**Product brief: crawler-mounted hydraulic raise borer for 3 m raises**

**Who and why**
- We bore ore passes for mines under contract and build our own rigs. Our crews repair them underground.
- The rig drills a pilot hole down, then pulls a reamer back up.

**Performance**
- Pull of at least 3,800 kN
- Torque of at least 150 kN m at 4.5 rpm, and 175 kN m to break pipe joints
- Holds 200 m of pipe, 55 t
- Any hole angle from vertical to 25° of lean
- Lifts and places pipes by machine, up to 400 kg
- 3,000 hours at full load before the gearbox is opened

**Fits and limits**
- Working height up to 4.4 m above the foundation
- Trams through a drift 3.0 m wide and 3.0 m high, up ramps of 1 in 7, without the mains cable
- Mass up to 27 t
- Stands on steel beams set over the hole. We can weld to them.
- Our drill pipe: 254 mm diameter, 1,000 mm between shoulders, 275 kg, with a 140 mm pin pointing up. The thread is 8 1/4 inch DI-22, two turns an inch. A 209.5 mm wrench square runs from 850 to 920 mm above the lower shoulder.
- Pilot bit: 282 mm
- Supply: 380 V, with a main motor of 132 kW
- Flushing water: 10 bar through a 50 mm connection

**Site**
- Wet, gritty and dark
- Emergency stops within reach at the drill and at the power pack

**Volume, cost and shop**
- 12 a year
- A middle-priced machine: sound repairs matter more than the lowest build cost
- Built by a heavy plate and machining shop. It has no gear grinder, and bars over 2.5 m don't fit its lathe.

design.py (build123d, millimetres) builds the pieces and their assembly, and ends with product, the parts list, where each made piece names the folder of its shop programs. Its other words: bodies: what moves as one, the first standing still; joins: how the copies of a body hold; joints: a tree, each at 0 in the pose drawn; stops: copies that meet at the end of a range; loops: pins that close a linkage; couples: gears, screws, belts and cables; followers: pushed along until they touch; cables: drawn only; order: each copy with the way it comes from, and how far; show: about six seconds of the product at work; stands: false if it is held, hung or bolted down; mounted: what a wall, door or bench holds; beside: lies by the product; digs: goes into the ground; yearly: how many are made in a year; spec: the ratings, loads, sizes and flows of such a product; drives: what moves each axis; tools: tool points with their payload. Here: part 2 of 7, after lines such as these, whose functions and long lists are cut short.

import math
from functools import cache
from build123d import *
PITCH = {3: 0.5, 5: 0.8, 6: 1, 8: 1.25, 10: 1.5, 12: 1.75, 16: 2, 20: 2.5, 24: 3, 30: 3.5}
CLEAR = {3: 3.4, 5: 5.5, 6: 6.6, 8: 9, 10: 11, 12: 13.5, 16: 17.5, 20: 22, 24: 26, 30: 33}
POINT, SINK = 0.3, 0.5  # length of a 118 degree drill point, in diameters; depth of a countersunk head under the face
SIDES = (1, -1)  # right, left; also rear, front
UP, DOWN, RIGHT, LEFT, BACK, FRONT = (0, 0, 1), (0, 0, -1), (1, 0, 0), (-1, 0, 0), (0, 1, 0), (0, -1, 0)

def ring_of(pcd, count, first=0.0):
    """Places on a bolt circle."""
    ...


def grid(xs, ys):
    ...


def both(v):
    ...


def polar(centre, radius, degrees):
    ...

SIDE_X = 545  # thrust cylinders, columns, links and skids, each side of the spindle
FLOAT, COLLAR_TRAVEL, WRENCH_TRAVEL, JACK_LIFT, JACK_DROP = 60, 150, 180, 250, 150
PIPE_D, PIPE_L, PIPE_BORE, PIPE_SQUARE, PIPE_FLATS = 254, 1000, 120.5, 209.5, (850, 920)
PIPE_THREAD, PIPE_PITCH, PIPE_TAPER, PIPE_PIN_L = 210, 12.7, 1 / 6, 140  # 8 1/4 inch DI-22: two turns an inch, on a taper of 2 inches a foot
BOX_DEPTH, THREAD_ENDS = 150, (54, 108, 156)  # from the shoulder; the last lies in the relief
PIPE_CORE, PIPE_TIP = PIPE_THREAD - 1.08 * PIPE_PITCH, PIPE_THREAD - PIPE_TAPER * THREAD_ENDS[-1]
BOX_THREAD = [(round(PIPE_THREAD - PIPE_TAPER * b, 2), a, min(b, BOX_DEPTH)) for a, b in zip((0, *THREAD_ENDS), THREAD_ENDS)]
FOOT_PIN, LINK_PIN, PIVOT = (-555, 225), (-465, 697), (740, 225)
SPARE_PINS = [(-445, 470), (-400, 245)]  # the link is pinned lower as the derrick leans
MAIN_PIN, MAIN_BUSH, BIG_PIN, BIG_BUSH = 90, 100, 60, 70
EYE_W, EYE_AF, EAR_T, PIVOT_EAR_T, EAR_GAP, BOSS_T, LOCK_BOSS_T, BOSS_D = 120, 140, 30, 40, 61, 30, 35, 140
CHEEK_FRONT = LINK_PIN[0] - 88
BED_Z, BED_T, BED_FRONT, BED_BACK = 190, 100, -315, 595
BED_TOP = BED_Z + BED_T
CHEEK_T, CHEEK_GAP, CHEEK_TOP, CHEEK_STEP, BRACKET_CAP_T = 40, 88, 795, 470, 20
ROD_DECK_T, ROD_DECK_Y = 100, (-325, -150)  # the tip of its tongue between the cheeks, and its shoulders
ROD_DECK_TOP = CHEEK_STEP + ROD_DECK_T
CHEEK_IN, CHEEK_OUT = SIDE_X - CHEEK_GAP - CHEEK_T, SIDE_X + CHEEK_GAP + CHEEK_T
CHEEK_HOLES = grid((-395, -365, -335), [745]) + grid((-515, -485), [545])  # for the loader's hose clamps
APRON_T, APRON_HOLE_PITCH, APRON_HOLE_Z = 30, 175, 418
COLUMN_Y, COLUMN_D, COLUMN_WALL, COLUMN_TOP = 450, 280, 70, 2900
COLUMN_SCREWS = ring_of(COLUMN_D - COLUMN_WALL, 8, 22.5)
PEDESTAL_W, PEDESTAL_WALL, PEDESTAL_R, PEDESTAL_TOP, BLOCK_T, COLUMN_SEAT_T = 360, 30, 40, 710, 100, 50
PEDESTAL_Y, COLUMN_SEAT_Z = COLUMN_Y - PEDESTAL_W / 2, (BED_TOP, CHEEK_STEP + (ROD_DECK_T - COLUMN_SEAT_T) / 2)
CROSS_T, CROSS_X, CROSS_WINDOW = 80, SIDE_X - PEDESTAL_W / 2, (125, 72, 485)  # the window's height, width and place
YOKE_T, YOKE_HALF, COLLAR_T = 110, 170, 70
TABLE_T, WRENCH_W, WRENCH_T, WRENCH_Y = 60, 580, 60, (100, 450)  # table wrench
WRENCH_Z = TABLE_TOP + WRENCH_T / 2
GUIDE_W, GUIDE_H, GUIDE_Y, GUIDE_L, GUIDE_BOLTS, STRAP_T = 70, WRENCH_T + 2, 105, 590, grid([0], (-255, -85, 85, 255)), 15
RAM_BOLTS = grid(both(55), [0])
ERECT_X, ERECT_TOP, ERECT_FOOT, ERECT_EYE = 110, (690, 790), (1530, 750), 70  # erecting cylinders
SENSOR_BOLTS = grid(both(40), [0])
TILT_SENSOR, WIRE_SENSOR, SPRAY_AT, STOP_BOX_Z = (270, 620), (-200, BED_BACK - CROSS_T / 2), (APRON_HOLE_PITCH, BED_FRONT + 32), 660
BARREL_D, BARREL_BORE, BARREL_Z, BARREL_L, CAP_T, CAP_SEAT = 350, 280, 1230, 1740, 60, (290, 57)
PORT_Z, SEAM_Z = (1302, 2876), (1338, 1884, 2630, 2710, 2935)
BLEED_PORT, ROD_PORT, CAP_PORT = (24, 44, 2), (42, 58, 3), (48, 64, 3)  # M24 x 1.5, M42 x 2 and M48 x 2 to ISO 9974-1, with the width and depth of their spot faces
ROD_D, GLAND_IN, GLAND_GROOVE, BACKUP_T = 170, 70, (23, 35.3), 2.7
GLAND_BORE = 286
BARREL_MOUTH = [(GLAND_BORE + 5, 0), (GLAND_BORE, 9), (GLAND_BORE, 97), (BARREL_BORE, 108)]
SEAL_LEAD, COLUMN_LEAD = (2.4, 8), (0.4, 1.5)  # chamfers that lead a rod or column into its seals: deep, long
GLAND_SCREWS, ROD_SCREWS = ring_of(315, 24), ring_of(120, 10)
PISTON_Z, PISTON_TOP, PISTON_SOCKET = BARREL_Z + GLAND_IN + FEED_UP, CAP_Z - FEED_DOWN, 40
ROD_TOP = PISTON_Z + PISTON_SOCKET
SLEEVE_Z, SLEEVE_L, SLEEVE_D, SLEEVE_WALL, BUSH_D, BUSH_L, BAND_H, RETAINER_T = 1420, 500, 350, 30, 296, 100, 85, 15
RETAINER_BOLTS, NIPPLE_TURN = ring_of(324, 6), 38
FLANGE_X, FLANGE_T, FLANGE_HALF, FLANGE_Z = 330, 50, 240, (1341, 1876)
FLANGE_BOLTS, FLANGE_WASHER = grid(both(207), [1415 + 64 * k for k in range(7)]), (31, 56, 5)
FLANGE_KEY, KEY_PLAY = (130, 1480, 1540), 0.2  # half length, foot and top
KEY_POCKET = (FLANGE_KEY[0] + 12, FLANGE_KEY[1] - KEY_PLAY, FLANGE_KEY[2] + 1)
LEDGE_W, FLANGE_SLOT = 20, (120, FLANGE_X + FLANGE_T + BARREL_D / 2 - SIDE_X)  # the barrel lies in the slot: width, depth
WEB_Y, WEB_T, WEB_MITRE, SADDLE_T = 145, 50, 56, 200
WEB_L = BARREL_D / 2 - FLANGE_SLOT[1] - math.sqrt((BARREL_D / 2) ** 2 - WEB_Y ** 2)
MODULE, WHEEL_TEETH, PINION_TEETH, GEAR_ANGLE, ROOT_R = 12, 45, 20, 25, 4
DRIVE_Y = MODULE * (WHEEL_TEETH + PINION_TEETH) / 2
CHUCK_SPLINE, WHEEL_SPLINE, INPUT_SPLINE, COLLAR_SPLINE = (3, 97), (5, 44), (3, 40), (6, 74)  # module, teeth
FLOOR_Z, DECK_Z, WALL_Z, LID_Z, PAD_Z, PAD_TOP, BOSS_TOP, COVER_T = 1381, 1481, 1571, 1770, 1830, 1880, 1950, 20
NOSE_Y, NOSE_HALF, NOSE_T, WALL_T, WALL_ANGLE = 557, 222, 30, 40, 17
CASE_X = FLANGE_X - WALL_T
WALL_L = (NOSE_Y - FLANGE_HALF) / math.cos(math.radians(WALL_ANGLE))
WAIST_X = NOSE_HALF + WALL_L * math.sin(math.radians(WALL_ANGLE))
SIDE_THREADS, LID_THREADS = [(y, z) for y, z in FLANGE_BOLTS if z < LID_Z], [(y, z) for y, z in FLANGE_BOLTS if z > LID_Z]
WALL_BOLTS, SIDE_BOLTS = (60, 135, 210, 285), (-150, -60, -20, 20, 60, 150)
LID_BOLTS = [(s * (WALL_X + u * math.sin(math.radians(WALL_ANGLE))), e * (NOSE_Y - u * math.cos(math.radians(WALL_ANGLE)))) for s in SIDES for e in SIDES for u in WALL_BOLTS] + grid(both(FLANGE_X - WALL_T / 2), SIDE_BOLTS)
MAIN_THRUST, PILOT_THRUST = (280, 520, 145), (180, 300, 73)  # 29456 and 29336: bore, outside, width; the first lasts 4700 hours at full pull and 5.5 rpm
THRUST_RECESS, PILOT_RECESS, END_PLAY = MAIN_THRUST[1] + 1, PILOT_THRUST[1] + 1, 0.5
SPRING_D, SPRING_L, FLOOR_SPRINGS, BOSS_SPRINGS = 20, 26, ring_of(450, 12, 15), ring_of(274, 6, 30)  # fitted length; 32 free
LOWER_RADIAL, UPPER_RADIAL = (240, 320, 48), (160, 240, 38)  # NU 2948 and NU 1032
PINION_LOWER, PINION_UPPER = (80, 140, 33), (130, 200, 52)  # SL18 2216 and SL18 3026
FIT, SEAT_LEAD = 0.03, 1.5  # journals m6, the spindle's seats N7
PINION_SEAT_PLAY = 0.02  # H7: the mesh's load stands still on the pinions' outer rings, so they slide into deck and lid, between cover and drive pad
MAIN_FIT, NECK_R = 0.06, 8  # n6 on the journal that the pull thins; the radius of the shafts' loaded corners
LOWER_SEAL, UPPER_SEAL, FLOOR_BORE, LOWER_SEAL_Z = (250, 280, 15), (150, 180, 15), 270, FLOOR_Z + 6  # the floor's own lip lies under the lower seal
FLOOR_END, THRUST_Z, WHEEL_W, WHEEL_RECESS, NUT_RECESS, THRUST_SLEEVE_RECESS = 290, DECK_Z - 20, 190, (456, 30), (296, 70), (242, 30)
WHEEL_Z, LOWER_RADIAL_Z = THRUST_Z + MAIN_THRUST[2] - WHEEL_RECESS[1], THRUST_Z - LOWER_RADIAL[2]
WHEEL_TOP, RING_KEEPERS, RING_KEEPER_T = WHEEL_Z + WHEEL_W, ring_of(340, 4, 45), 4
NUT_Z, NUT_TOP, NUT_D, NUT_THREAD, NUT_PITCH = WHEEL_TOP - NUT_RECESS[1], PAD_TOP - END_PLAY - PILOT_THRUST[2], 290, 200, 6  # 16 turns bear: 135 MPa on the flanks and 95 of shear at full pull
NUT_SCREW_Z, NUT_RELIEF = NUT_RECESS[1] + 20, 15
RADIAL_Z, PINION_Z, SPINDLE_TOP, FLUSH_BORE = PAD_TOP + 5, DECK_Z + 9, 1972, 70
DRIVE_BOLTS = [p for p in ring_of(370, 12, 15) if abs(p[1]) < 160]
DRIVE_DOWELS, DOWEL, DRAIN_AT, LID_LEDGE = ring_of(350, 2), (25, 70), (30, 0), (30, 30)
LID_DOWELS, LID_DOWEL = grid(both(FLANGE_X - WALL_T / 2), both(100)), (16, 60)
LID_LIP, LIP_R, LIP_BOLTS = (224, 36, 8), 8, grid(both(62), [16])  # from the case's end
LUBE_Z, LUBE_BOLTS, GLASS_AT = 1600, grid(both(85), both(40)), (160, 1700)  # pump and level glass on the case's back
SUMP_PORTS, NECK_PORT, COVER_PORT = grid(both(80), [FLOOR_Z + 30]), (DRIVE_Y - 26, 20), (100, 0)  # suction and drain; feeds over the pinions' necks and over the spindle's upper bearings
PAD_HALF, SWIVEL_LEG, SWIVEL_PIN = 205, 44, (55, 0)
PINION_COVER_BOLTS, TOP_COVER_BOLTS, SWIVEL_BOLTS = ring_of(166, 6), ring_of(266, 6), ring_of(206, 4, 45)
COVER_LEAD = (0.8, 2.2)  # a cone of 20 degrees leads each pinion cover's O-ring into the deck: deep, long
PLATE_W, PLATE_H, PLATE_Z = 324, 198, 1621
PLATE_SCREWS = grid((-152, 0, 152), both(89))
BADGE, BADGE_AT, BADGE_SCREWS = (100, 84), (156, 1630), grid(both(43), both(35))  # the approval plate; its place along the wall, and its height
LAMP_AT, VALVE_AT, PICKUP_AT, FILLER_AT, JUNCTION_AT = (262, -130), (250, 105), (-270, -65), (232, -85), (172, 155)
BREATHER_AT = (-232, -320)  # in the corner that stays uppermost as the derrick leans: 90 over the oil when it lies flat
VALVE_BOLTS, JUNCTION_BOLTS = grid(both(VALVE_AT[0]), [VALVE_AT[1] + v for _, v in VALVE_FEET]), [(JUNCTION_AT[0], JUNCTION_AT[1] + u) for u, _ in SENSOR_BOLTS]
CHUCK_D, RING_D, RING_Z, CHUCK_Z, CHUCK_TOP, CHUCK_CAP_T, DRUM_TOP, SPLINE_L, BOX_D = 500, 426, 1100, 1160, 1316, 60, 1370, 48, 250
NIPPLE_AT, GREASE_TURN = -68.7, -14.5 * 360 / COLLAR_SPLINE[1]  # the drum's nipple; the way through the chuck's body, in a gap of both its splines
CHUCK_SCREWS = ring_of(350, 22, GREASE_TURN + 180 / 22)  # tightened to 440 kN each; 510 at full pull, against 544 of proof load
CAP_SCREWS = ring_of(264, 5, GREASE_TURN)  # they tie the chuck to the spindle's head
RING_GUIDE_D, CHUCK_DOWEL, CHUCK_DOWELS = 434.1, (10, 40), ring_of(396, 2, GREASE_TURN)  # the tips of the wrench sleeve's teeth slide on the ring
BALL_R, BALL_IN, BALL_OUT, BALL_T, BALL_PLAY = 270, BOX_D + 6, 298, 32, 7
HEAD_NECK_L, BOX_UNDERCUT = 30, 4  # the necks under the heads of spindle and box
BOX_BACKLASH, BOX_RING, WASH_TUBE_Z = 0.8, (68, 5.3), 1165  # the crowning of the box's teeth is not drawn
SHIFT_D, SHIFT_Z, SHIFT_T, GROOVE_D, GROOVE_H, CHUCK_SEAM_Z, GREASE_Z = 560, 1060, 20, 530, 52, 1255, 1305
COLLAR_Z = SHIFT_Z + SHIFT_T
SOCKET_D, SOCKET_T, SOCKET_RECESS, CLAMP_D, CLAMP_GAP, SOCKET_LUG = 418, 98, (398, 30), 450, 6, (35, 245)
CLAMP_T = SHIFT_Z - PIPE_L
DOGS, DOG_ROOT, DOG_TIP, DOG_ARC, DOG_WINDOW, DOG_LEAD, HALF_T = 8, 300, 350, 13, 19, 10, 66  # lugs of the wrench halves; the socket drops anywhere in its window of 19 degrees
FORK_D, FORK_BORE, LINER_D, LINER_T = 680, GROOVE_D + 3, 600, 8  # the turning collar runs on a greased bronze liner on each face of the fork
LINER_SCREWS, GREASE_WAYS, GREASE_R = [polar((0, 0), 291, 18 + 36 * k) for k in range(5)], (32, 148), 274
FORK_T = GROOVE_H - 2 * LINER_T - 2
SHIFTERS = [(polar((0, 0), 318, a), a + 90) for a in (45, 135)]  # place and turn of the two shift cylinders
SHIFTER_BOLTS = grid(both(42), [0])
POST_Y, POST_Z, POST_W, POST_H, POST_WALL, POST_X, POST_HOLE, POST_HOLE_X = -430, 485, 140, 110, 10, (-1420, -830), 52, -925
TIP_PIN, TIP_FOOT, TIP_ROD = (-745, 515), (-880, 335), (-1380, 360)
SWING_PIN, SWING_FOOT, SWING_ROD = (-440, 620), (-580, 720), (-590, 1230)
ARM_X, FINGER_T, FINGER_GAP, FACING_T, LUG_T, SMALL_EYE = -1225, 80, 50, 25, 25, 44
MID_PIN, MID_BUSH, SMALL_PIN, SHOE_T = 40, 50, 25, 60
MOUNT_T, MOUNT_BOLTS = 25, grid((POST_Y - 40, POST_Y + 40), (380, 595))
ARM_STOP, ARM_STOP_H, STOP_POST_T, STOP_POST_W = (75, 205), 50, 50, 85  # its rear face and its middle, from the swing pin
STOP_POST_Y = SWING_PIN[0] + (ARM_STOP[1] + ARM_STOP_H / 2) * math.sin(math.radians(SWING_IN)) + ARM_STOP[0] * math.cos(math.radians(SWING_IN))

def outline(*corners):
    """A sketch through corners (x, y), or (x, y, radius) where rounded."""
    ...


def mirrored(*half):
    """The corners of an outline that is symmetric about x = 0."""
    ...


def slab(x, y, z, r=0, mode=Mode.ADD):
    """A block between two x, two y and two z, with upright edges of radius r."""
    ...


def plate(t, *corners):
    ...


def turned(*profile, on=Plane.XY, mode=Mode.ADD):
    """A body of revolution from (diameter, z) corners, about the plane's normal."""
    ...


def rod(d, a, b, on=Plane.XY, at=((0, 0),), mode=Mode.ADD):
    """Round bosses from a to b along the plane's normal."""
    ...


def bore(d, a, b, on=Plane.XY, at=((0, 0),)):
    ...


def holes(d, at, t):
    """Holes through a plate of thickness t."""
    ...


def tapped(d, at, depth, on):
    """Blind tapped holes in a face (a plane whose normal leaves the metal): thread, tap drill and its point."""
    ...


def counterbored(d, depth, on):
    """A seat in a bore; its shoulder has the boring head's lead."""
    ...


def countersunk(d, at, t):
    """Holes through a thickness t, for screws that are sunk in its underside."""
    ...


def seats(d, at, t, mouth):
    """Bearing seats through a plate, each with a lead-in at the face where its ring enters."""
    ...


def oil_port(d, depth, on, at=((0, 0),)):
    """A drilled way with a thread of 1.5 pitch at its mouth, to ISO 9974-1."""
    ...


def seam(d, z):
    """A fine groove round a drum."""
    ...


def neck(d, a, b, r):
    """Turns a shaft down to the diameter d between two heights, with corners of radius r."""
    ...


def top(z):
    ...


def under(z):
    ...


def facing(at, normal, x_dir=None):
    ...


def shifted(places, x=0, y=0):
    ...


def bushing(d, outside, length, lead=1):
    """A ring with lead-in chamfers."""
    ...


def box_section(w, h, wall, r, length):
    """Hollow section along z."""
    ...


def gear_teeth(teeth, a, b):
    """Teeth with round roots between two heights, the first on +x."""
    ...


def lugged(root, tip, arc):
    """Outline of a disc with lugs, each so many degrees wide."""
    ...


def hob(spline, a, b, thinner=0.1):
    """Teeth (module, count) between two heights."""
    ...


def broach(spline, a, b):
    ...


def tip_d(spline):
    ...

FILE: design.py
def cheek(outer):
    step = ROD_DECK_Y[1]
    with BuildPart() as part:
        plate(CHEEK_T, (CHEEK_FRONT, CHEEK_TOP, 80), (CHEEK_FRONT, 470, 150), (-452, 165, 55), (BED_FRONT, 165, 24), (BED_FRONT, BED_TOP), (PEDESTAL_Y, BED_TOP), (PEDESTAL_Y, CHEEK_STEP),
              (step, CHEEK_STEP), (step, ROD_DECK_TOP), (-210, ROD_DECK_TOP, 150), (-290, 642, 80), (-310, CHEEK_TOP))
        holes(MAIN_PIN, [LINK_PIN, *SPARE_PINS], CHEEK_T)
        if outer:  # the loader bolts to either side
            holes(20, MOUNT_BOLTS, CHEEK_T)
            holes(12, CHEEK_HOLES, CHEEK_T)
            holes(70, [(-90, 400), (110, 400)], CHEEK_T)
    return part.part


def make_inner_cheek():
    return cheek(False)


def make_outer_cheek():
    return cheek(True)


def make_bracket_cap():
    with BuildPart() as part:
        plate(BRACKET_CAP_T, *mirrored((60, -425, 30), (CHEEK_GAP, -450), (CHEEK_GAP, -315)))
        holes(75, [(0, -370)], BRACKET_CAP_T)
    return part.part


def make_stop_post():
    """With the loader's post upright, the arm's stop meets it when the pipe is on the spindle's axis."""
    y = STOP_POST_Y
    with BuildPart() as part:
        plate(STOP_POST_T, (y - 45, ROD_DECK_TOP), (y + STOP_POST_W, ROD_DECK_TOP), (y + STOP_POST_W, 880, 12), (y, 880, 12), (y, 680, 60))
    return part.part


def make_apron():
    with BuildPart() as part:
        plate(APRON_T, *mirrored((CHEEK_IN - 2 * LOCK_BOSS_T, 280), (CHEEK_IN, 310), (CHEEK_IN, 650), (375, 650), (242, 515, 20)))
        holes(76, [(APRON_HOLE_PITCH * k, APRON_HOLE_Z) for k in range(-2, 3)], APRON_T)
    return part.part


def make_rod_deck():
    """Its shoulders butt on the cheeks' step, flush with their edge, and its tongue runs on between them. Past the rod it is as wide as the pedestal, whose corners it wraps."""
    (tip, step), half = ROD_DECK_Y, PEDESTAL_W / 2
    with BuildPart() as part:
        plate(ROD_DECK_T, *mirrored((CHEEK_GAP, tip), (CHEEK_GAP, step), (CHEEK_GAP + CHEEK_T, step), (CHEEK_GAP + CHEEK_T, step + 35, 120), (half, -10, 150), (half - 12, PEDESTAL_Y + PEDESTAL_R)))
        slab(both(-half), (PEDESTAL_Y, PEDESTAL_Y + PEDESTAL_W), (0, ROD_DECK_T), PEDESTAL_R, Mode.SUBTRACT)
        holes(ROD_D + 0.2, [(0, 0)], ROD_DECK_T)
        holes(8, grid(both(CHEEK_GAP), [step]), ROD_DECK_T)  # room for the torch's kerf; the welds fill it
    return part.part


def make_deck_rib():
    """Stands on the rod deck over a cheek, clear of the gland at the stroke's end."""
    with BuildPart() as part:
        plate(CHEEK_T, (160, ROD_DECK_TOP), (PEDESTAL_Y, ROD_DECK_TOP), (PEDESTAL_Y, ROD_DECK_TOP + 100), (160, ROD_DECK_TOP + 8))
    return part.part


def make_pedestal():
    with BuildPart() as part:
        box_section(PEDESTAL_W, PEDESTAL_W, PEDESTAL_WALL, PEDESTAL_R, PEDESTAL_TOP - BED_TOP)
        bore(6, PEDESTAL_W / 2 - PEDESTAL_WALL, PEDESTAL_W / 2, Plane.YZ, shifted(SENSOR_BOLTS, y=STOP_BOX_Z - BED_TOP))
    return part.part


def column_socket(w, t):
    with BuildPart() as part:
        slab(both(-w / 2), both(-w / 2), (0, t), 15)
        holes(COLUMN_D + 0.1, [(0, 0)], t)
    return part.part


def make_pedestal_block():
    return column_socket(380, BLOCK_T)


def make_column_seat():
    """One holds the column's foot against the drilling torque."""
    return column_socket(PEDESTAL_W - 2 * PEDESTAL_WALL - 0.2, COLUMN_SEAT_T)


def make_yoke_collar():
    return column_socket(2 * YOKE_HALF, COLLAR_T)


def make_cross_plate():
    with BuildPart() as part:
        slab(both(-CROSS_X), (BED_TOP, PEDESTAL_TOP), (0, CROSS_T))
        holes(34, [(0, WRENCH_Z)], CROSS_T)
        with BuildSketch():
            with Locations((0, CROSS_WINDOW[2])):
                SlotOverall(*CROSS_WINDOW[:2], rotation=90)
        extrude(amount=CROSS_T, mode=Mode.SUBTRACT)
        tapped(12, shifted(RAM_BOLTS, y=-WRENCH_Z), 33, under(0))
        tapped(6, shifted(SENSOR_BOLTS, WIRE_SENSOR[0]), 18, facing((0, PEDESTAL_TOP, CROSS_T / 2), BACK))
        tapped(6, [(x, -y) for x, y in shifted(SENSOR_BOLTS, *TILT_SENSOR)], 18, under(0))
    return part.part


def make_pivot_lug():
    """It reaches from the bed to the pedestal's block, which take its moment past the wall."""
    (y, z), back = PIVOT, COLUMN_Y + PEDESTAL_W / 2
    with BuildPart() as part:
        plate(EYE_W, (back, BED_Z), (y - 45, z - 75, 30), (y + 75, z - 75, 70), (y + 75, z + 50, 50), (back + 10, PEDESTAL_TOP), (back, PEDESTAL_TOP))
        holes(MAIN_BUSH, [PIVOT], EYE_W)
    return part.part


def make_cradle_lug():
    y, z = PIVOT
    with BuildPart() as part:
        plate(EAR_T, (BED_BACK, BED_Z), (y - 45, z - 65, 30), (y + 65, z - 65, 60), (y + 65, z + 45, 50), (BED_BACK + 20, 430), (BED_BACK, 430))
        holes(BIG_PIN, [PIVOT], EAR_T)
    return part.part


def make_erect_lug():
    y, z = ERECT_TOP
    with BuildPart() as part:
        plate(EAR_T, (BED_BACK, 430), (BED_BACK + 30, 430), (y + 65, z - 50, 60), (y + 65, z + 65, 60), (y - 60, z + 65, 50), (BED_BACK, PEDESTAL_TOP))
        holes(BIG_PIN, [ERECT_TOP], EAR_T)
    return part.part


def chromed_bar(d, length, inward, lead):
    ground = d - 0.1
    turned((0, 0), (ground - 2 * inward, 0), (ground, lead), (ground, length - lead), (ground - 2 * inward, length), (0, length))


def make_column():
    """Too long for lathe and router, so its lead-in is only ground; a fitting cone, bolted to its top, leads the wipers on"""
    length = COLUMN_TOP - BED_TOP
    with BuildPart() as part:
        chromed_bar(COLUMN_D, length, *COLUMN_LEAD)
        bore(COLUMN_D - 2 * COLUMN_WALL, 0, length)
        tapped(20, COLUMN_SCREWS, 46, top(length))
        tapped(20, COLUMN_SCREWS, 46, under(0))
    return part.part


def make_yoke():
    """Bowed back round the rear drive unit, which rises past it."""
    with BuildPart() as part:
        plate(YOKE_T, *mirrored((330, 790, 300), (SIDE_X + YOKE_HALF, COLUMN_Y + YOKE_HALF, 30), (SIDE_X + YOKE_HALF, COLUMN_Y - YOKE_HALF, 15), (340, COLUMN_Y - YOKE_HALF, 15), (170, 620, 200)))
        holes(CLEAR[20], [p for x in both(SIDE_X) for p in shifted(COLUMN_SCREWS, x, COLUMN_Y)], YOKE_T)
    return part.part


def make_table_wrench():
    """Slides onto the pipe's flats and holds the string; its prongs lean on the welded guides at breakout."""
    slot, (tip, back) = PIPE_SQUARE / 2 + 1, WRENCH_Y
    with BuildPart() as part:
        plate(WRENCH_T, *mirrored((slot, WRENCH_TRAVEL + slot, 25), (slot, tip + 20), (slot + 15, tip), (WRENCH_W / 2, tip, 10), (WRENCH_W / 2, back, 20)))
        tapped(24, [(0, 0)], 42, facing((0, back, WRENCH_T / 2), BACK))
    return part.part


def make_wrench_guide():
    with BuildPart() as part:
        slab(both(-GUIDE_W / 2), both(-GUIDE_L / 2), (0, GUIDE_H))
        tapped(16, GUIDE_BOLTS, 28, top(GUIDE_H))
    return part.part


def make_guide_strap():
    with BuildPart() as part:
        slab((-GUIDE_W / 2 - 14, GUIDE_W / 2), both(-GUIDE_L / 2), (0, STRAP_T), 10)
        holes(CLEAR[16], GUIDE_BOLTS, STRAP_T)
    return part.part


# ======== Thrust cylinders and guide sleeves ========
def make_barrel():
    with BuildPart() as part:
        rod(BARREL_D, 0, BARREL_L)
        bore(BARREL_BORE, 0, BARREL_L)
        turned((0, 0), *BARREL_MOUTH, (0, BARREL_MOUTH[-1][1]), mode=Mode.SUBTRACT)
        counterbored(*CAP_SEAT, top(BARREL_L))
        for z in SEAM_Z:
            seam(BARREL_D, z - BARREL_Z)
        tapped(16, GLAND_SCREWS, 35, under(0))
        for way, ports in ((FRONT, (BLEED_PORT, BLEED_PORT)), (BACK, (ROD_PORT, CAP_PORT))):
            for z, (thread_d, face_d, deep) in zip(PORT_Z, ports):
                on = facing((0, 0, z - BARREL_Z), way)
                bore(thread_d, 130, BARREL_D / 2, on)
                bore(face_d, BARREL_D / 2 - deep, BARREL_D / 2 + 1, on)
    return part.part


def make_barrel_cap():
    """A plug on a shoulder in the barrel's end. Its 30 degree bevel is welded full, 40 deep: 63 MPa of shear at 35 MPa of oil.."""
    d, land = CAP_SEAT[0] - 0.2, CAP_T - 40
    with BuildPart() as part:
        turned((0, 0), (BARREL_BORE, 0), (d, POINT * (d - BARREL_BORE)), (d, land), (d - 46, CAP_T), (0, CAP_T))
    return part.part


def make_gland_flange():
    with BuildPart() as part:
        rod(BARREL_D, 0, CAP_T)
        holes(220, [(0, 0)], CAP_T)
        holes(CLEAR[16], GLAND_SCREWS, CAP_T)
    return part.part


def make_gland():
    """Rod bearing with grooves for wiper, rod seal, and O-ring with back-up ring."""
    fit, run, low, wide, high = GLAND_BORE - 0.1, ROD_D + 0.02, -CAP_T, BARREL_MOUTH[0][0] - 0.2, BARREL_MOUTH[1][1] - 0.2
    a, b = GLAND_GROOVE
    with BuildPart() as part:
        turned((run + 2, low), (217.8, low), (219.8, low + 1), (219.8, 0), (wide, 0), (fit, high), (fit, a), (fit - 11.6, a), (fit - 11.6, b), (fit, b), (fit, 54), (260, 58), (260, GLAND_IN),
               (run + 2, GLAND_IN), (run, GLAND_IN - 1), (run, 50), (190, 50), (190, 34), (run, 34), (run, low + 16), (182, low + 16), (182, low + 6), (run, low + 6), (run, low + 1))
    return part.part


def make_piston():
    """Its ends are relieved so that oil reaches it at each end of the stroke."""
    fit, length = BARREL_BORE - 0.1, PISTON_TOP - PISTON_Z
    with BuildPart() as part:
        turned((0, PISTON_SOCKET), (ROD_D, PISTON_SOCKET), (ROD_D, 24), (178.4, 24), (178.4, 17), (ROD_D, 17), (ROD_D, 1), (ROD_D + 2, 0), (260, 0), (260, 14), (fit, 18), (fit, 50), (255, 50), (255, 70), (fit, 70), (fit, length - 50),
               (260, length - 46), (260, length), (160, length), (160, length - 22), (0, length - 22))
        holes(CLEAR[20], ROD_SCREWS, length)
    return part.part


def make_thrust_rod():
    length = ROD_TOP - BED_TOP
    with BuildPart() as part:
        chromed_bar(ROD_D, length, *SEAL_LEAD)
        tapped(20, ROD_SCREWS, 46, top(length))
        tapped(20, ROD_SCREWS, 46, under(0))
    return part.part


def make_barrel_flange():
    """Faced after welding, true to the barrel's bore. The ledge that this leaves bears the pull and the key above it the push, so the bolts carry neither."""
    with BuildPart() as part:
        slab(both(-FLANGE_HALF), FLANGE_Z, (-LEDGE_W, FLANGE_T), 8)
        slab(both(-FLANGE_HALF), (FLOOR_Z, FLANGE_Z[1]), (-LEDGE_W, 0), mode=Mode.SUBTRACT)
        slab(both(-FLANGE_KEY[0]), FLANGE_KEY[1:], (-LEDGE_W, 0))
        slab(both(-FLANGE_SLOT[0] / 2), FLANGE_Z, (FLANGE_T - FLANGE_SLOT[1], FLANGE_T), mode=Mode.SUBTRACT)
        holes(CLEAR[30], FLANGE_BOLTS, FLANGE_T)
    return part.part

def make_barrel_web():
    lean = WEB_T / 2 * math.tan(math.radians(WEB_MITRE))
    with BuildPart() as part:
        extrude(outline((0, -WEB_T / 2), (WEB_L - lean, -WEB_T / 2), (WEB_L + lean, WEB_T / 2), (0, WEB_T / 2)), (FLANGE_Z[1] - FLANGE_Z[0]) / 2, both=True)
    return part.part


def make_saddle():
    with BuildPart() as part:
        slab((-45, 120), (100, COLUMN_Y - 100), (0, SADDLE_T))
        holes(BARREL_D, [(0, 0)], SADDLE_T)
        holes(SLEEVE_D, [(0, COLUMN_Y)], SADDLE_T)
    return part.part


def make_sleeve():
    with BuildPart() as part:
        rod(SLEEVE_D, 0, SLEEVE_L)
        bore(SLEEVE_D - 2 * SLEEVE_WALL, 0, SLEEVE_L)
        for end in (top(SLEEVE_L), under(0)):
            counterbored(BUSH_D, BUSH_L, end)
            tapped(10, RETAINER_BOLTS, 24, end)
        bore(6.5, 130, SLEEVE_D / 2, Plane.YZ, grid([0], (BAND_H / 2, SLEEVE_L - BAND_H / 2)))
    return part.part


def make_sleeve_band():
    with BuildPart() as part:
        rod(SLEEVE_D + 22, 0, BAND_H)
        holes(SLEEVE_D + 0.4, [(0, 0)], BAND_H)
        bore(10, 130, SLEEVE_D / 2 + 11, Plane.YZ, [(0, BAND_H / 2)])
    return part.part


def make_guide_bush():
    with BuildPart() as part:
        bushing(COLUMN_D + 0.1, BUSH_D + 0.08, BUSH_L)
        bore(8.5, 130, BUSH_D, Plane.YZ, [(0, BUSH_L - BAND_H / 2)])
    return part.part


def make_bush_retainer():
    with BuildPart() as part:
        rod(SLEEVE_D + 10, 0, RETAINER_T)
        holes(COLUMN_D + 2, [(0, 0)], RETAINER_T)
        bore(COLUMN_D + 12, 0, 8)  # holds the wiper
        holes(CLEAR[10], RETAINER_BOLTS, RETAINER_T)
    return part.part


# ======== Gearbox ========
def case_outline(side_x):
    return mirrored((NOSE_HALF, -NOSE_Y), (WAIST_X, -FLANGE_HALF), (side_x, -FLANGE_HALF), (side_x, FLANGE_HALF), (WAIST_X, FLANGE_HALF), (NOSE_HALF, NOSE_Y))


DRIVES = grid([0], both(DRIVE_Y))


def make_case_floor():
    """One stepped bore holds the radial bearing on a shoulder and the shaft seal on a lip."""
    t, ledge, shoulder, seat = DECK_Z - FLOOR_Z, THRUST_Z - FLOOR_Z, LOWER_RADIAL_Z - FLOOR_Z, LOWER_RADIAL[1] - FIT
    with BuildPart() as part:
        plate(t, *mirrored((250, -FLOOR_END), (CASE_X, -FLANGE_HALF), (CASE_X, FLANGE_HALF), (250, FLOOR_END)))
        holes(FLOOR_BORE, [(0, 0)], t)
        counterbored(LOWER_SEAL[1], DECK_Z - LOWER_SEAL_Z, top(t))
        turned((0, shoulder), (seat, shoulder), (seat, ledge - SEAT_LEAD), (seat + 2 * SEAT_LEAD, ledge), (THRUST_RECESS, ledge), (THRUST_RECESS, t), (0, t), mode=Mode.SUBTRACT)
        bore(SPRING_D + 1, ledge - SPRING_L, ledge, at=FLOOR_SPRINGS)
        tapped(6, RING_KEEPERS, 14, top(ledge))
        tapped(10, [(x, -y) for at, turn in SHIFTERS for x, y in (polar(at, u, turn) for u, _ in SHIFTER_BOLTS)], 24, under(0))
        oil_port(16, FLOOR_END, facing((0, FLOOR_END, 0), BACK), [(x, FLOOR_Z - z) for x, z in SUMP_PORTS])
    return part.part


def make_case_gusset():
    with BuildPart() as part:
        plate(NOSE_T, (FLOOR_END, FLOOR_Z), (FLOOR_END + 15, FLOOR_Z), (FLOOR_END + 125, DECK_Z), (FLOOR_END, DECK_Z))
    return part.part


def make_ring_keeper():
    """Four hold the lower radial bearing's outer ring on its shoulder."""
    with BuildPart() as part:
        rod(32, 0, RING_KEEPER_T)
        holes(CLEAR[6], [(0, 0)], RING_KEEPER_T)
    return part.part


def make_case_deck():
    t, seat, (deep, long) = WALL_Z - DECK_Z, PINION_LOWER[1] + PINION_SEAT_PLAY, COVER_LEAD
    with BuildPart() as part:
        plate(t, *case_outline(CASE_X))
        holes(THRUST_RECESS + 3, [(0, 0)], t)
        seats(seat, DRIVES, t, top(t))
        for x, y in DRIVES:
            turned((0, 0), (seat + 2 * deep, 0), (seat, long), (0, long), on=Plane.XY.shift_origin((x, y, 0)), mode=Mode.SUBTRACT)
        tapped(10, [p for at in DRIVES for p in shifted(PINION_COVER_BOLTS, *at)], 24, under(0))
    return part.part


def make_case_side():
    """Its outside, top and foot are faced after welding; a pocket takes the barrel flange's key."""
    edge = facing((0, LID_Z, WALL_T / 2), BACK)
    with BuildPart() as part:
        slab(both(-FLANGE_HALF), (FLOOR_Z, LID_Z), (0, WALL_T))
        slab(both(-KEY_POCKET[0]), KEY_POCKET[1:], (WALL_T - LEDGE_W - 1, WALL_T), 10, Mode.SUBTRACT)
        holes(30, SIDE_THREADS, WALL_T)
        tapped(20, grid(SIDE_BOLTS, [0]), 46, edge)
        for _, y in LID_DOWELS[:2]:
            counterbored(LID_DOWEL[0], LID_DOWEL[1] / 2 + 1, edge.shift_origin((y, LID_Z, WALL_T / 2)))
    return part.part


def case_wall(hand):
    lean, half = hand * WALL_T / 2 * math.tan(math.radians(WALL_ANGLE)), (LID_Z - WALL_Z) / 2
    with BuildPart() as part:
        extrude(outline((-lean, -WALL_T / 2), (WALL_L - lean, -WALL_T / 2), (WALL_L + lean, WALL_T / 2), (lean, WALL_T / 2)), half, both=True)
        tapped(20, grid(WALL_BOLTS, [0]), 46, top(half))
    return part.part


BADGE_SEAT = facing((BADGE_AT[0], -WALL_T / 2, BADGE_AT[1] - (WALL_Z + LID_Z) / 2), FRONT)


def make_right_wall():
    with BuildPart() as part:
        add(case_wall(-1))
        tapped(5, BADGE_SCREWS, 13, BADGE_SEAT)
    return part.part


def make_left_wall():
    return case_wall(1)


def case_end(front):
    with BuildPart() as part:
        plate(NOSE_T, *mirrored((NOSE_HALF, DECK_Z), (NOSE_HALF, PAD_Z - 5), (150, PAD_Z - 5, 8), (150, PAD_TOP - 2, 8)))
        slab(both(-LID_LIP[0] / 2), (LID_Z + LID_LIP[2], PAD_Z + LID_LIP[2]), (0, NOSE_T), 14, Mode.SUBTRACT)  # lifting eye
        if front:
            tapped(5, shifted(PLATE_SCREWS, y=PLATE_Z), 13, top(NOSE_T))
        else:
            tapped(8, shifted(LUBE_BOLTS, y=LUBE_Z), 16, top(NOSE_T))
            holes(24, [GLASS_AT], NOSE_T)
    return part.part


def make_case_front():
    return case_end(True)


def make_case_back():
    return case_end(False)


def make_data_plate():
    with BuildPart() as part:
        slab(both(-PLATE_W / 2), both(-PLATE_H / 2), (0, 2), 6)
        holes(CLEAR[5], PLATE_SCREWS, 2)
    return part.part


def make_approval_plate():
    with BuildPart() as part:
        slab(both(-BADGE[0] / 2), both(-BADGE[1] / 2), (0, 2), 4)
        holes(CLEAR[5], BADGE_SCREWS, 2)
    return part.part


def make_lid_lip():
    """The floor of the pocket behind each lifting eye; it holds the lid's end down on the ledge."""
    w, deep, t = LID_LIP
    with BuildPart() as part:
        plate(t, *mirrored((w / 2, 1), (w / 2, deep, LIP_R)))
        holes(CLEAR[10], LIP_BOLTS, t)
    return part.part


def make_lid_ledge():
    """Closes the lid's joint across each end of the case."""
    (w, t), lean = LID_LEDGE, math.radians(WALL_ANGLE)
    half = NOSE_HALF - WALL_T / math.cos(lean)
    with BuildPart() as part:
        plate(t, *mirrored((half, 0), (half + w * math.tan(lean), w)))
        tapped(10, LIP_BOLTS, 20, top(t))
    return part.part


def lid_outline(half):
    """Notched behind each lifting eye."""
    w, deep, _ = LID_LIP
    with BuildSketch(mode=Mode.PRIVATE) as sketch:
        add(outline(*[(x, y - math.copysign(1, y) * (abs(y) == NOSE_Y)) for x, y in case_outline(half)]))
        with Locations(*grid([0], both(NOSE_Y))):
            RectangleRounded(w, 2 * deep, LIP_R, mode=Mode.SUBTRACT)
    return sketch.sketch


def make_case_lid():
    """Faced, and dowelled to the case before the bearing seats of both are bored in line; bedded on flange sealant. Its ground edges are the strut between the two barrel flanges in the pull, and their tie in the push."""
    t = PAD_Z - LID_Z
    with BuildPart() as part:
        extrude(lid_outline(FLANGE_X), t, dir=UP)
        seats(PILOT_RECESS, [(0, 0)], t, under(0))
        seats(PINION_UPPER[1] + PINION_SEAT_PLAY, DRIVES, t, under(0))
        holes(LID_DOWEL[0] + 0.02, LID_DOWELS, t)
        holes(CLEAR[20], LID_BOLTS, t)
        holes(12, [PICKUP_AT], t)
        holes(24, [FILLER_AT, BREATHER_AT], t)
        tapped(8, grid(both(LAMP_AT[0]), [LAMP_AT[1]]), 18, top(t))
        tapped(10, VALVE_BOLTS, 24, top(t))
        for s in SIDES:
            tapped(30, [(y, s * (z - LID_Z)) for y, z in LID_THREADS], WALL_T, facing((s * FLANGE_X, 0, 0), (s, 0, 0)))
    return part.part


def make_drive_pad():
    t, end = PAD_TOP - PAD_Z, NOSE_Y - 10
    with BuildPart() as part:
        plate(t, *mirrored((135, -end, 20), (PAD_HALF, -440, 120), (PAD_HALF, 440, 120), (135, end, 20)))
        holes(PILOT_RECESS, [(0, 0)], t)
        holes(170, DRIVES, t)
        holes(DOWEL[0], [p for at in DRIVES for p in shifted(DRIVE_DOWELS, *at)], t)
        tapped(16, [p for at in DRIVES for p in shifted(DRIVE_BOLTS, *at)], 34, top(t))
        tapped(6, JUNCTION_BOLTS, 18, top(t))
        oil_port(12, PAD_HALF, Plane.YZ.offset(PAD_HALF), grid(both(NECK_PORT[0]), [NECK_PORT[1]]))
    return part.part


def make_bearing_boss():
    t = BOSS_TOP - PAD_TOP
    with BuildPart() as part:
        rod(340, 0, t)
        seats(UPPER_RADIAL[1] - FIT, [(0, 0)], t, top(t))
        tapped(12, TOP_COVER_BOLTS, 30, top(t))
        bore(SPRING_D + 1, 0, SPRING_L - END_PLAY, at=BOSS_SPRINGS)
    return part.part


def make_top_cover():
    drop, (_, seat, lip) = RADIAL_Z + UPPER_RADIAL[2] - BOSS_TOP, UPPER_SEAL
    with BuildPart() as part:
        turned((215, drop), (237.9, drop), (239.9, drop + 1), (239.9, 0), (292, 0), (292, COVER_T - 1), (290, COVER_T), (154, COVER_T), (154, lip - 5), (seat, lip - 5), (seat, -5), (215, -5))
        holes(CLEAR[12], TOP_COVER_BOLTS, COVER_T)
        bore(10, -5, COVER_T, at=SWIVEL_BOLTS)
        oil_port(12, COVER_T + 5, top(COVER_T), [COVER_PORT])
    return part.part


def make_pinion_cover():
    spigot = PINION_Z - DECK_Z
    with BuildPart() as part:
        turned((0, -15), (186, -15), (188, -14), (188, 0), (139.9, 0), (139.9, 2.5), (135.7, 2.5), (135.7, 6.1), (139.9, 6.1), (139.9, spigot - 1), (137.9, spigot), (122, spigot), (122, 2), (0, 2))
        bore(CLEAR[10], -15, 0, at=PINION_COVER_BOLTS)
        bore(16, -15, 2, at=[DRAIN_AT])
    return part.part


def make_bull_wheel():
    """It lies on the main thrust bearing's shaft washer, which stands in a recess of its underside; the spindle's nut stands in a recess of its top."""
    (wide, deep), tip, hub = WHEEL_RECESS, tip_d((MODULE, WHEEL_TEETH)), NUT_Z - WHEEL_Z
    core = WHEEL_SPLINE[0] * (WHEEL_SPLINE[1] - 2)
    with BuildPart() as part:
        turned((wide, 0), (tip, 0), (tip, WHEEL_W), (NUT_RECESS[0], WHEEL_W), (NUT_RECESS[0], hub), (core, hub), (core, deep), (wide, deep))
        gear_teeth(WHEEL_TEETH, 0, WHEEL_W)
        broach(WHEEL_SPLINE, 0, WHEEL_W)
    return part.part


def make_thrust_sleeve():
    """Centres the main thrust bearing's shaft washer on the spindle. Through the wheel and this sleeve the nut holds the lower radial bearing's inner ring on its shoulder."""
    with BuildPart() as part:
        bushing(tip_d(WHEEL_SPLINE) + 0.08, MAIN_THRUST[0] + FIT, MAIN_THRUST[2])
        bore(THRUST_SLEEVE_RECESS[0], 0, THRUST_SLEEVE_RECESS[1])
    return part.part


PINION_FACE, INPUT_Z = (WHEEL_Z - 1 - PINION_Z, WHEEL_TOP + 1 - PINION_Z), (1865 - PINION_Z, 1950 - PINION_Z)
PINION_STUB = 96
PINION_NECKS = [(PINION_STUB, PINION_LOWER[2] - NECK_R, PINION_FACE[0], NECK_R), (tip_d(INPUT_SPLINE) - 2 * NECK_R, PAD_Z - PINION_Z, INPUT_Z[0], NECK_R)]


def make_pinion(teeth=True):
    """Pinion shaft: lower journal, teeth, upper journal, input spline."""
    (low, _, low_w), (high, _, high_w), (a, b), (c, end) = PINION_LOWER, PINION_UPPER, PINION_FACE, INPUT_Z
    tip, spline, seat, stub = tip_d((MODULE, PINION_TEETH)), tip_d(INPUT_SPLINE), PAD_Z - PINION_Z, PINION_STUB + 2 * NECK_R
    with BuildPart() as part:
        turned((0, 0), (low - 2, 0), (low + FIT, 1), (low + FIT, low_w), (stub, low_w), (stub, a), (tip, a), (tip, b), (146, b), (146, seat - high_w), (high + FIT, seat - high_w), (high + FIT, seat - 1), (high - 2, seat),
               (spline, seat), (spline, end), (0, end))
        if teeth:
            for sizes in PINION_NECKS:
                neck(*sizes)
            gear_teeth(PINION_TEETH, a, b)
            hob(INPUT_SPLINE, c - NECK_R, end)
    return part.part


SPINDLE_Z = CHUCK_TOP - SPLINE_L
WHEEL_SEAT, JOURNAL_TOP = (WHEEL_Z + WHEEL_RECESS[1] + 2 - SPINDLE_Z, NUT_Z - 10 - SPINDLE_Z), THRUST_Z + 5
SPINDLE_NECKS = [(LOWER_SEAL[0] - 2 * NECK_R, SPLINE_L, SPLINE_L + HEAD_NECK_L, NECK_R), (NUT_THREAD, WHEEL_SEAT[0] - 40, WHEEL_SEAT[0], NECK_R), (NUT_THREAD - 8, WHEEL_SEAT[1], WHEEL_SEAT[1] + NUT_RELIEF, 5)]


def make_spindle(teeth=True):
    """Hollow for flushing. From below: chuck spline, seal land with a cone that leads the seal on, main journal on a shoulder, wheel spline, M200 x 6, two journals, seal land."""
    z, head, shaft, (a, b) = lambda v: v - SPINDLE_Z, tip_d(CHUCK_SPLINE), tip_d(WHEEL_SPLINE), WHEEL_SEAT
    main, pilot, upper, land, core = LOWER_RADIAL[0] + MAIN_FIT, PILOT_THRUST[0] + FIT, UPPER_RADIAL[0] + FIT, UPPER_SEAL[0], FLUSH_BORE - 6
    with BuildPart() as part:
        turned((core, 0), (head, 0), (head, SPLINE_L), (LOWER_SEAL[0], SPLINE_L), (LOWER_SEAL[0], z(LOWER_RADIAL_Z) - 4), (LOWER_SEAL[0] - 2, z(LOWER_RADIAL_Z)),
               (main, z(LOWER_RADIAL_Z)), (main, z(JOURNAL_TOP)), (shaft, z(JOURNAL_TOP) + 22), (shaft, b),
               (NUT_THREAD, b), (NUT_THREAD, z(NUT_TOP) - 6), (NUT_THREAD - 8, z(NUT_TOP) - 2), (pilot, z(NUT_TOP) - 2), (pilot, z(RADIAL_Z) - 1), (pilot - 2, z(RADIAL_Z)),
               (upper, z(RADIAL_Z)), (upper, z(RADIAL_Z) + 40), (land, z(RADIAL_Z) + 45), (land, z(SPINDLE_TOP) - 6), (land - 4, z(SPINDLE_TOP)), (core, z(SPINDLE_TOP)))
        if teeth:
            for sizes in SPINDLE_NECKS:
                neck(*sizes)
            for end in (under(0), top(z(SPINDLE_TOP))):
                seats(FLUSH_BORE, [(0, 0)], z(SPINDLE_TOP), end)
            counterbored(12.5, 16, top(z(SPINDLE_TOP)).shift_origin((*SWIVEL_PIN, z(SPINDLE_TOP))))
            countersunk(8, CAP_SCREWS, SPLINE_L)
            hob(CHUCK_SPLINE, 0, SPLINE_L)
            hob(WHEEL_SPLINE, a - NECK_R, b)
    return part.part


def make_spindle_nut():
    """Carries the pull into the wheel's hub; its top is faced to suit at assembly, which sets the end play."""
    h = NUT_TOP - NUT_Z
    with BuildPart() as part:
        turned((NUT_THREAD, 0), (NUT_D - 4, 0), (NUT_D, 2), (NUT_D, h - 2), (NUT_D - 4, h), (NUT_THREAD, h))
        bore(12, 90, NUT_D / 2, facing((0, 0, NUT_SCREW_Z), RIGHT))
        for x, y in ring_of(NUT_D, 4, 45):  # for a pin spanner
            counterbored(14, 14, Plane((x, y, NUT_SCREW_Z), z_dir=(x, y, 0)))
    return part.part


# ======== Floating chuck and head wrench ========
def make_chuck_cap():
    with BuildPart() as part:
        rod(RING_D, 0, CHUCK_CAP_T)
        holes(LOWER_SEAL[0] + 0.2, [(0, 0)], CHUCK_CAP_T)
        holes(30, CHUCK_SCREWS, CHUCK_CAP_T)
        tapped(8, [(x, -y) for x, y in CAP_SCREWS], 21, under(0))
    return part.part


GREASE_PORT, GREASE_WAY = (Plane((*polar((0, 0), CHUCK_D / 2, turn), GREASE_Z), z_dir=(*polar((0, 0), 1, turn), 0)) for turn in (NIPPLE_AT, GREASE_TURN))


def make_chuck_body():
    """Its inner spline joins the spindle to the box, and its outer one drives the head wrench's sleeve."""
    h = CHUCK_TOP - CHUCK_Z
    with BuildPart() as part:
        rod(tip_d(COLLAR_SPLINE), 0, h)
        hob(COLLAR_SPLINE, 0, h)
        broach(CHUCK_SPLINE, 0, h)
        holes(CLEAR[30], CHUCK_SCREWS, h)
        for place in CHUCK_DOWELS:
            counterbored(CHUCK_DOWEL[0], CHUCK_DOWEL[1] / 2 + 1, under(0).shift_origin((*place, 0)))
        bore(8.5, -CHUCK_D / 2, 0, Plane(Pos(0, 0, -CHUCK_Z) * GREASE_WAY.location))
    return part.part


def ball_rise(d):
    """The height of the ball face at a diameter, over its inner edge."""
    return math.sqrt(BALL_R ** 2 - (BALL_IN / 2) ** 2) - math.sqrt(BALL_R ** 2 - (d / 2) ** 2)


def ball_faced(d, z, mode=Mode.ADD):
    """A ring out to the diameter d, flat on top and part of a ball below, whose lowest edge lies on z."""
    rim = [(u / 2, z + ball_rise(u)) for u in (BALL_IN, (BALL_IN + d) / 2, d)]
    with BuildSketch(Plane.XZ, mode=Mode.PRIVATE) as section:
        with BuildLine():
            ThreePointArc(*rim)
            Polyline(rim[-1], (d / 2, z + BALL_T), (BALL_IN / 2, z + BALL_T), rim[0])
        make_face()
    revolve(section.sketch, Axis.Z, mode=mode)


def make_chuck_ring():
    """Dowelled to the chuck's body. Its ground rim lengthens the guide of the lowered head wrench, which the fork pushes on one side."""
    t = CHUCK_Z - RING_Z
    with BuildPart() as part:
        rod(RING_GUIDE_D, 0, t)
        holes(CHUCK_DOWEL[0] + 0.02, CHUCK_DOWELS, t)
        holes(BALL_IN, [(0, 0)], t)
        ball_faced(BALL_OUT + BALL_PLAY, t - BALL_T, Mode.SUBTRACT)
        holes(CLEAR[30], CHUCK_SCREWS, t)
    return part.part


def make_ball_ring():
    """Hardened and ground; it runs in the spline's grease. Its chamfer clears the radius under the box's head."""
    with BuildPart() as part:
        ball_faced(BALL_OUT, 0)
        chamfer(part.edges().group_by(Axis.Z)[-1].filter_by(GeomType.CIRCLE).sort_by(SortBy.RADIUS)[0], NECK_R - BOX_UNDERCUT)
    return part.part


BOX_HEAD, BOX_RELIEF, BOX_RING_Z = CHUCK_Z - PIPE_L, 22, CHUCK_Z + SPLINE_L / 2
BOX_NECK = (BOX_D - 2 * BOX_UNDERCUT, BOX_HEAD - HEAD_NECK_L, BOX_HEAD, NECK_R)


def make_floating_box(teeth=True):
    """Takes the pipe's pin, and slides in the chuck's spline while the thread is made up. Its O-ring lies at the middle of its head, about which it swivels."""
    head, end, floor, small = tip_d(CHUCK_SPLINE), BOX_HEAD + SPLINE_L, BOX_DEPTH + BOX_RELIEF, PIPE_CORE - PIPE_TAPER * BOX_DEPTH
    middle, groove = BOX_RING_Z - PIPE_L, FLUSH_BORE + 7.8
    with BuildPart() as part:
        turned((PIPE_CORE, 0), (BOX_D, 0), (BOX_D, BOX_HEAD), (head - 1, BOX_HEAD), (head, middle - 8), (head, middle + 8), (head - 1, end), (FLUSH_BORE + 6, end), (FLUSH_BORE, middle + 9),
               (FLUSH_BORE, middle + 3.5), (groove, middle + 3.5), (groove, middle - 3.5), (FLUSH_BORE, middle - 3.5), (FLUSH_BORE, floor + 3), (160, floor + 3), (160, floor), (PIPE_TIP + 4, floor), (PIPE_TIP + 4, BOX_DEPTH), (small, BOX_DEPTH))
        if teeth:
            neck(*BOX_NECK)
            for length in BOX_THREAD:
                bore(*length)
            hob(CHUCK_SPLINE, BOX_HEAD, end, BOX_BACKLASH)
    return part.part


def make_wash_tube():
    """Pressed into the spindle; the box slides on it, and it keeps the water off the spline."""
    run, seat = FLUSH_BORE - 0.7, SPINDLE_Z - WASH_TUBE_Z
    with BuildPart() as part:
        turned((54, 0), (run - 4, 0), (run, 6), (run, seat - 2), (FLUSH_BORE + 0.08, seat + 2), (FLUSH_BORE + 0.08, seat + 48), (FLUSH_BORE - 2, seat + 50), (54, seat + 50))
    return part.part


def make_wrench_sleeve():
    """Slides on the chuck's outer spline, and brings the torque down to the socket."""
    h = DRUM_TOP - COLLAR_Z
    with BuildPart() as part:
        rod(CHUCK_D, 0, h)
        broach(COLLAR_SPLINE, 0, h)
        seam(CHUCK_D, CHUCK_SEAM_Z - COLLAR_Z)
        bore(10, -CHUCK_D / 2, 0, Plane(Pos(0, 0, -COLLAR_Z) * GREASE_PORT.location))
    return part.part


def make_shift_disc():
    with BuildPart() as part:
        rod(SHIFT_D, 0, SHIFT_T)
        holes(SOCKET_D + 1, [(0, 0)], SHIFT_T)
    return part.part


def shift_ring(d, t):
    with BuildPart() as part:
        rod(d, 0, t)
        holes(CHUCK_D + 2, [(0, 0)], t)
    return part.part


def make_shift_band():
    return shift_ring(GROOVE_D, GROOVE_H)


def make_shift_rim():
    return shift_ring(SHIFT_D, SHIFT_T)


def make_socket():
    """The head wrench. Raised, it clears the pipe all round at any float; to break a lower joint it drops over the two wrench halves, while the spindle creeps round."""
    rim, tip, core, (wide, deep) = COLLAR_Z - PIPE_L, tip_d(COLLAR_SPLINE), DOG_ROOT - 2, SOCKET_RECESS
    with BuildPart() as part:
        turned((core + 2 * DOG_LEAD, 0), (SOCKET_D, 0), (SOCKET_D, rim), (tip, rim), (tip, SOCKET_T), (wide, SOCKET_T), (wide, SOCKET_T - deep), (core, SOCKET_T - deep), (core, DOG_LEAD))
        hob(COLLAR_SPLINE, rim, SOCKET_T)
        extrude(lugged(DOG_ROOT + 2, DOG_TIP + 2, DOG_ARC + DOG_WINDOW), SOCKET_T, dir=UP, mode=Mode.SUBTRACT)
    return part.part


def make_wrench_half():
    """Two of them are laid by hand on the pipe's own flats, where they press 430 MPa at breakout."""
    with BuildPart() as part:
        extrude(lugged(DOG_ROOT, DOG_TIP, DOG_ARC), HALF_T, dir=UP)
        with BuildSketch():
            Circle(PIPE_D / 2 + 1)
            Rectangle(PIPE_SQUARE + 1.5, PIPE_SQUARE + 1.5, rotation=45, mode=Mode.INTERSECT)
        extrude(amount=HALF_T, mode=Mode.SUBTRACT)
        slab(both(-DOG_TIP), (-DOG_TIP, 1), (0, HALF_T), mode=Mode.SUBTRACT)
    return part.part


def make_clamp_half():
    """Two of them grip the socket under the shift disc."""
    lug, bolt_y = SOCKET_LUG
    with BuildPart() as part:
        rod(CLAMP_D, 0, CLAMP_T)
        slab((0, lug), both(-bolt_y - 25), (0, CLAMP_T))
        slab((-300, CLAMP_GAP / 2), both(-300), (0, CLAMP_T), mode=Mode.SUBTRACT)
        holes(SOCKET_D, [(0, 0)], CLAMP_T)
        bore(CLEAR[20], 0, lug, Plane.YZ, [(-bolt_y, CLAMP_T / 2)])
        bore(20, 0, lug, Plane.YZ, [(bolt_y, CLAMP_T / 2)])
    return part.part

FORK_NIPPLES = [Plane((*polar((0, 0), FORK_D / 2, a), FORK_T / 2), z_dir=(*polar((0, 0), 1, a), 0)) for a in GREASE_WAYS]
GREASE_HOLES = [polar((0, 0), GREASE_R, a) for a in GREASE_WAYS]


def make_shift_fork():
    with BuildPart() as part:
        rod(FORK_D, 0, FORK_T)
        holes(FORK_BORE, [(0, 0)], FORK_T)
        mouth = outline(*mirrored((FORK_BORE / 2, 0), (FORK_BORE / 2, -90), (300, -90), (400, 90), (400, -400)))
        extrude(mouth, FORK_T, dir=UP, mode=Mode.SUBTRACT)
        holes(CLEAR[12], [at for at, _ in SHIFTERS], FORK_T)
        holes(6, LINER_SCREWS, FORK_T)
        holes(CLEAR[6], GREASE_HOLES, FORK_T)
        for mouth in FORK_NIPPLES:
            counterbored(10 - PITCH[10], FORK_D / 2 - GREASE_R, mouth)
            bore(10, -14, 0, mouth)
    return part.part


def make_fork_liner():
    with BuildPart() as part:
        rod(LINER_D, 0, LINER_T)
        holes(FORK_BORE, [(0, 0)], LINER_T)
        slab(both(-LINER_D), (-LINER_D, 0), (0, LINER_T), mode=Mode.SUBTRACT)
        holes(CLEAR[6], LINER_SCREWS + GREASE_HOLES, LINER_T)
    return part.part


# ======== Pipe loader ========
def make_mount_plate():
    with BuildPart() as part:
        slab((POST_Y - 110, POST_Y + 110), (300, 625), (0, MOUNT_T), 15)
        holes(CLEAR[20], MOUNT_BOLTS, MOUNT_T)
    return part.part


def make_mount_ear():
    root, (x, z), (fx, fz) = -CHEEK_OUT - MOUNT_T, TIP_PIN, TIP_FOOT
    with BuildPart() as part:
        plate(LUG_T, (root, 310), (root, z + 55), (x - 45, z + 55, 40), (fx - 38, fz + 20, 30), (fx - 38, fz - 38, 34), (fx + 60, fz - 38, 60))
        holes(MID_PIN, [TIP_PIN], LUG_T)
        holes(SMALL_PIN, [TIP_FOOT], LUG_T)
    return part.part


def make_post_root():
    (x, z), end, low, high = TIP_PIN, POST_X[1], POST_Z - POST_H / 2, POST_Z + POST_H / 2
    with BuildPart() as part:
        plate(POST_W, (end, low), (x - 25, low, 30), (x + 42, z - 25, 35), (x + 42, z + 42, 41), (x - 30, z + 42, 30), (end, high))
        holes(MID_BUSH, [TIP_PIN], POST_W)
    return part.part


def make_post():
    length = POST_X[1] - POST_X[0]
    with BuildPart() as part:
        box_section(POST_W, POST_H, POST_WALL, 15, length)
        bore(POST_HOLE, -POST_W / 2, POST_W / 2, Plane.YZ, [(0, POST_HOLE_X - POST_X[0])])  # hoses pass through
    return part.part


def make_post_cap():
    with BuildPart() as part:
        slab(both(4 - POST_W / 2), both(4 - POST_H / 2), (0, 10), 12)
        holes(POST_HOLE, [(0, 0)], 10)
    return part.part


def make_swing_ear():
    (y, z), foot = SWING_PIN, POST_Z + POST_H / 2
    with BuildPart() as part:
        plate(EAR_T, (POST_Y - 55, foot), (POST_Y + 55, foot), (y + 62, z + 60, 55), (y - 60, z + 60, 55), (y - 60, foot + 30, 20))
        holes(MID_PIN, [SWING_PIN], EAR_T)
    return part.part


def make_tip_lug():
    (x, z), foot = TIP_ROD, POST_Z - POST_H / 2
    with BuildPart() as part:
        plate(LUG_T, (x - 35, foot), (x - 35, z - 35, 32), (x + 35, z - 35, 32), (x + 35, foot))
        holes(SMALL_PIN, [TIP_ROD], LUG_T)
    return part.part


def make_swing_lug():
    (y, z), face = SWING_FOOT, POST_Y - POST_W / 2
    with BuildPart() as part:
        plate(LUG_T, (face, 445), (face, 600), (y + 35, z + 38, 30), (y - 38, z + 38, 34), (y - 60, 560, 80), (y - 20, 445, 20))
        holes(SMALL_PIN, [SWING_FOOT], LUG_T)
    return part.part
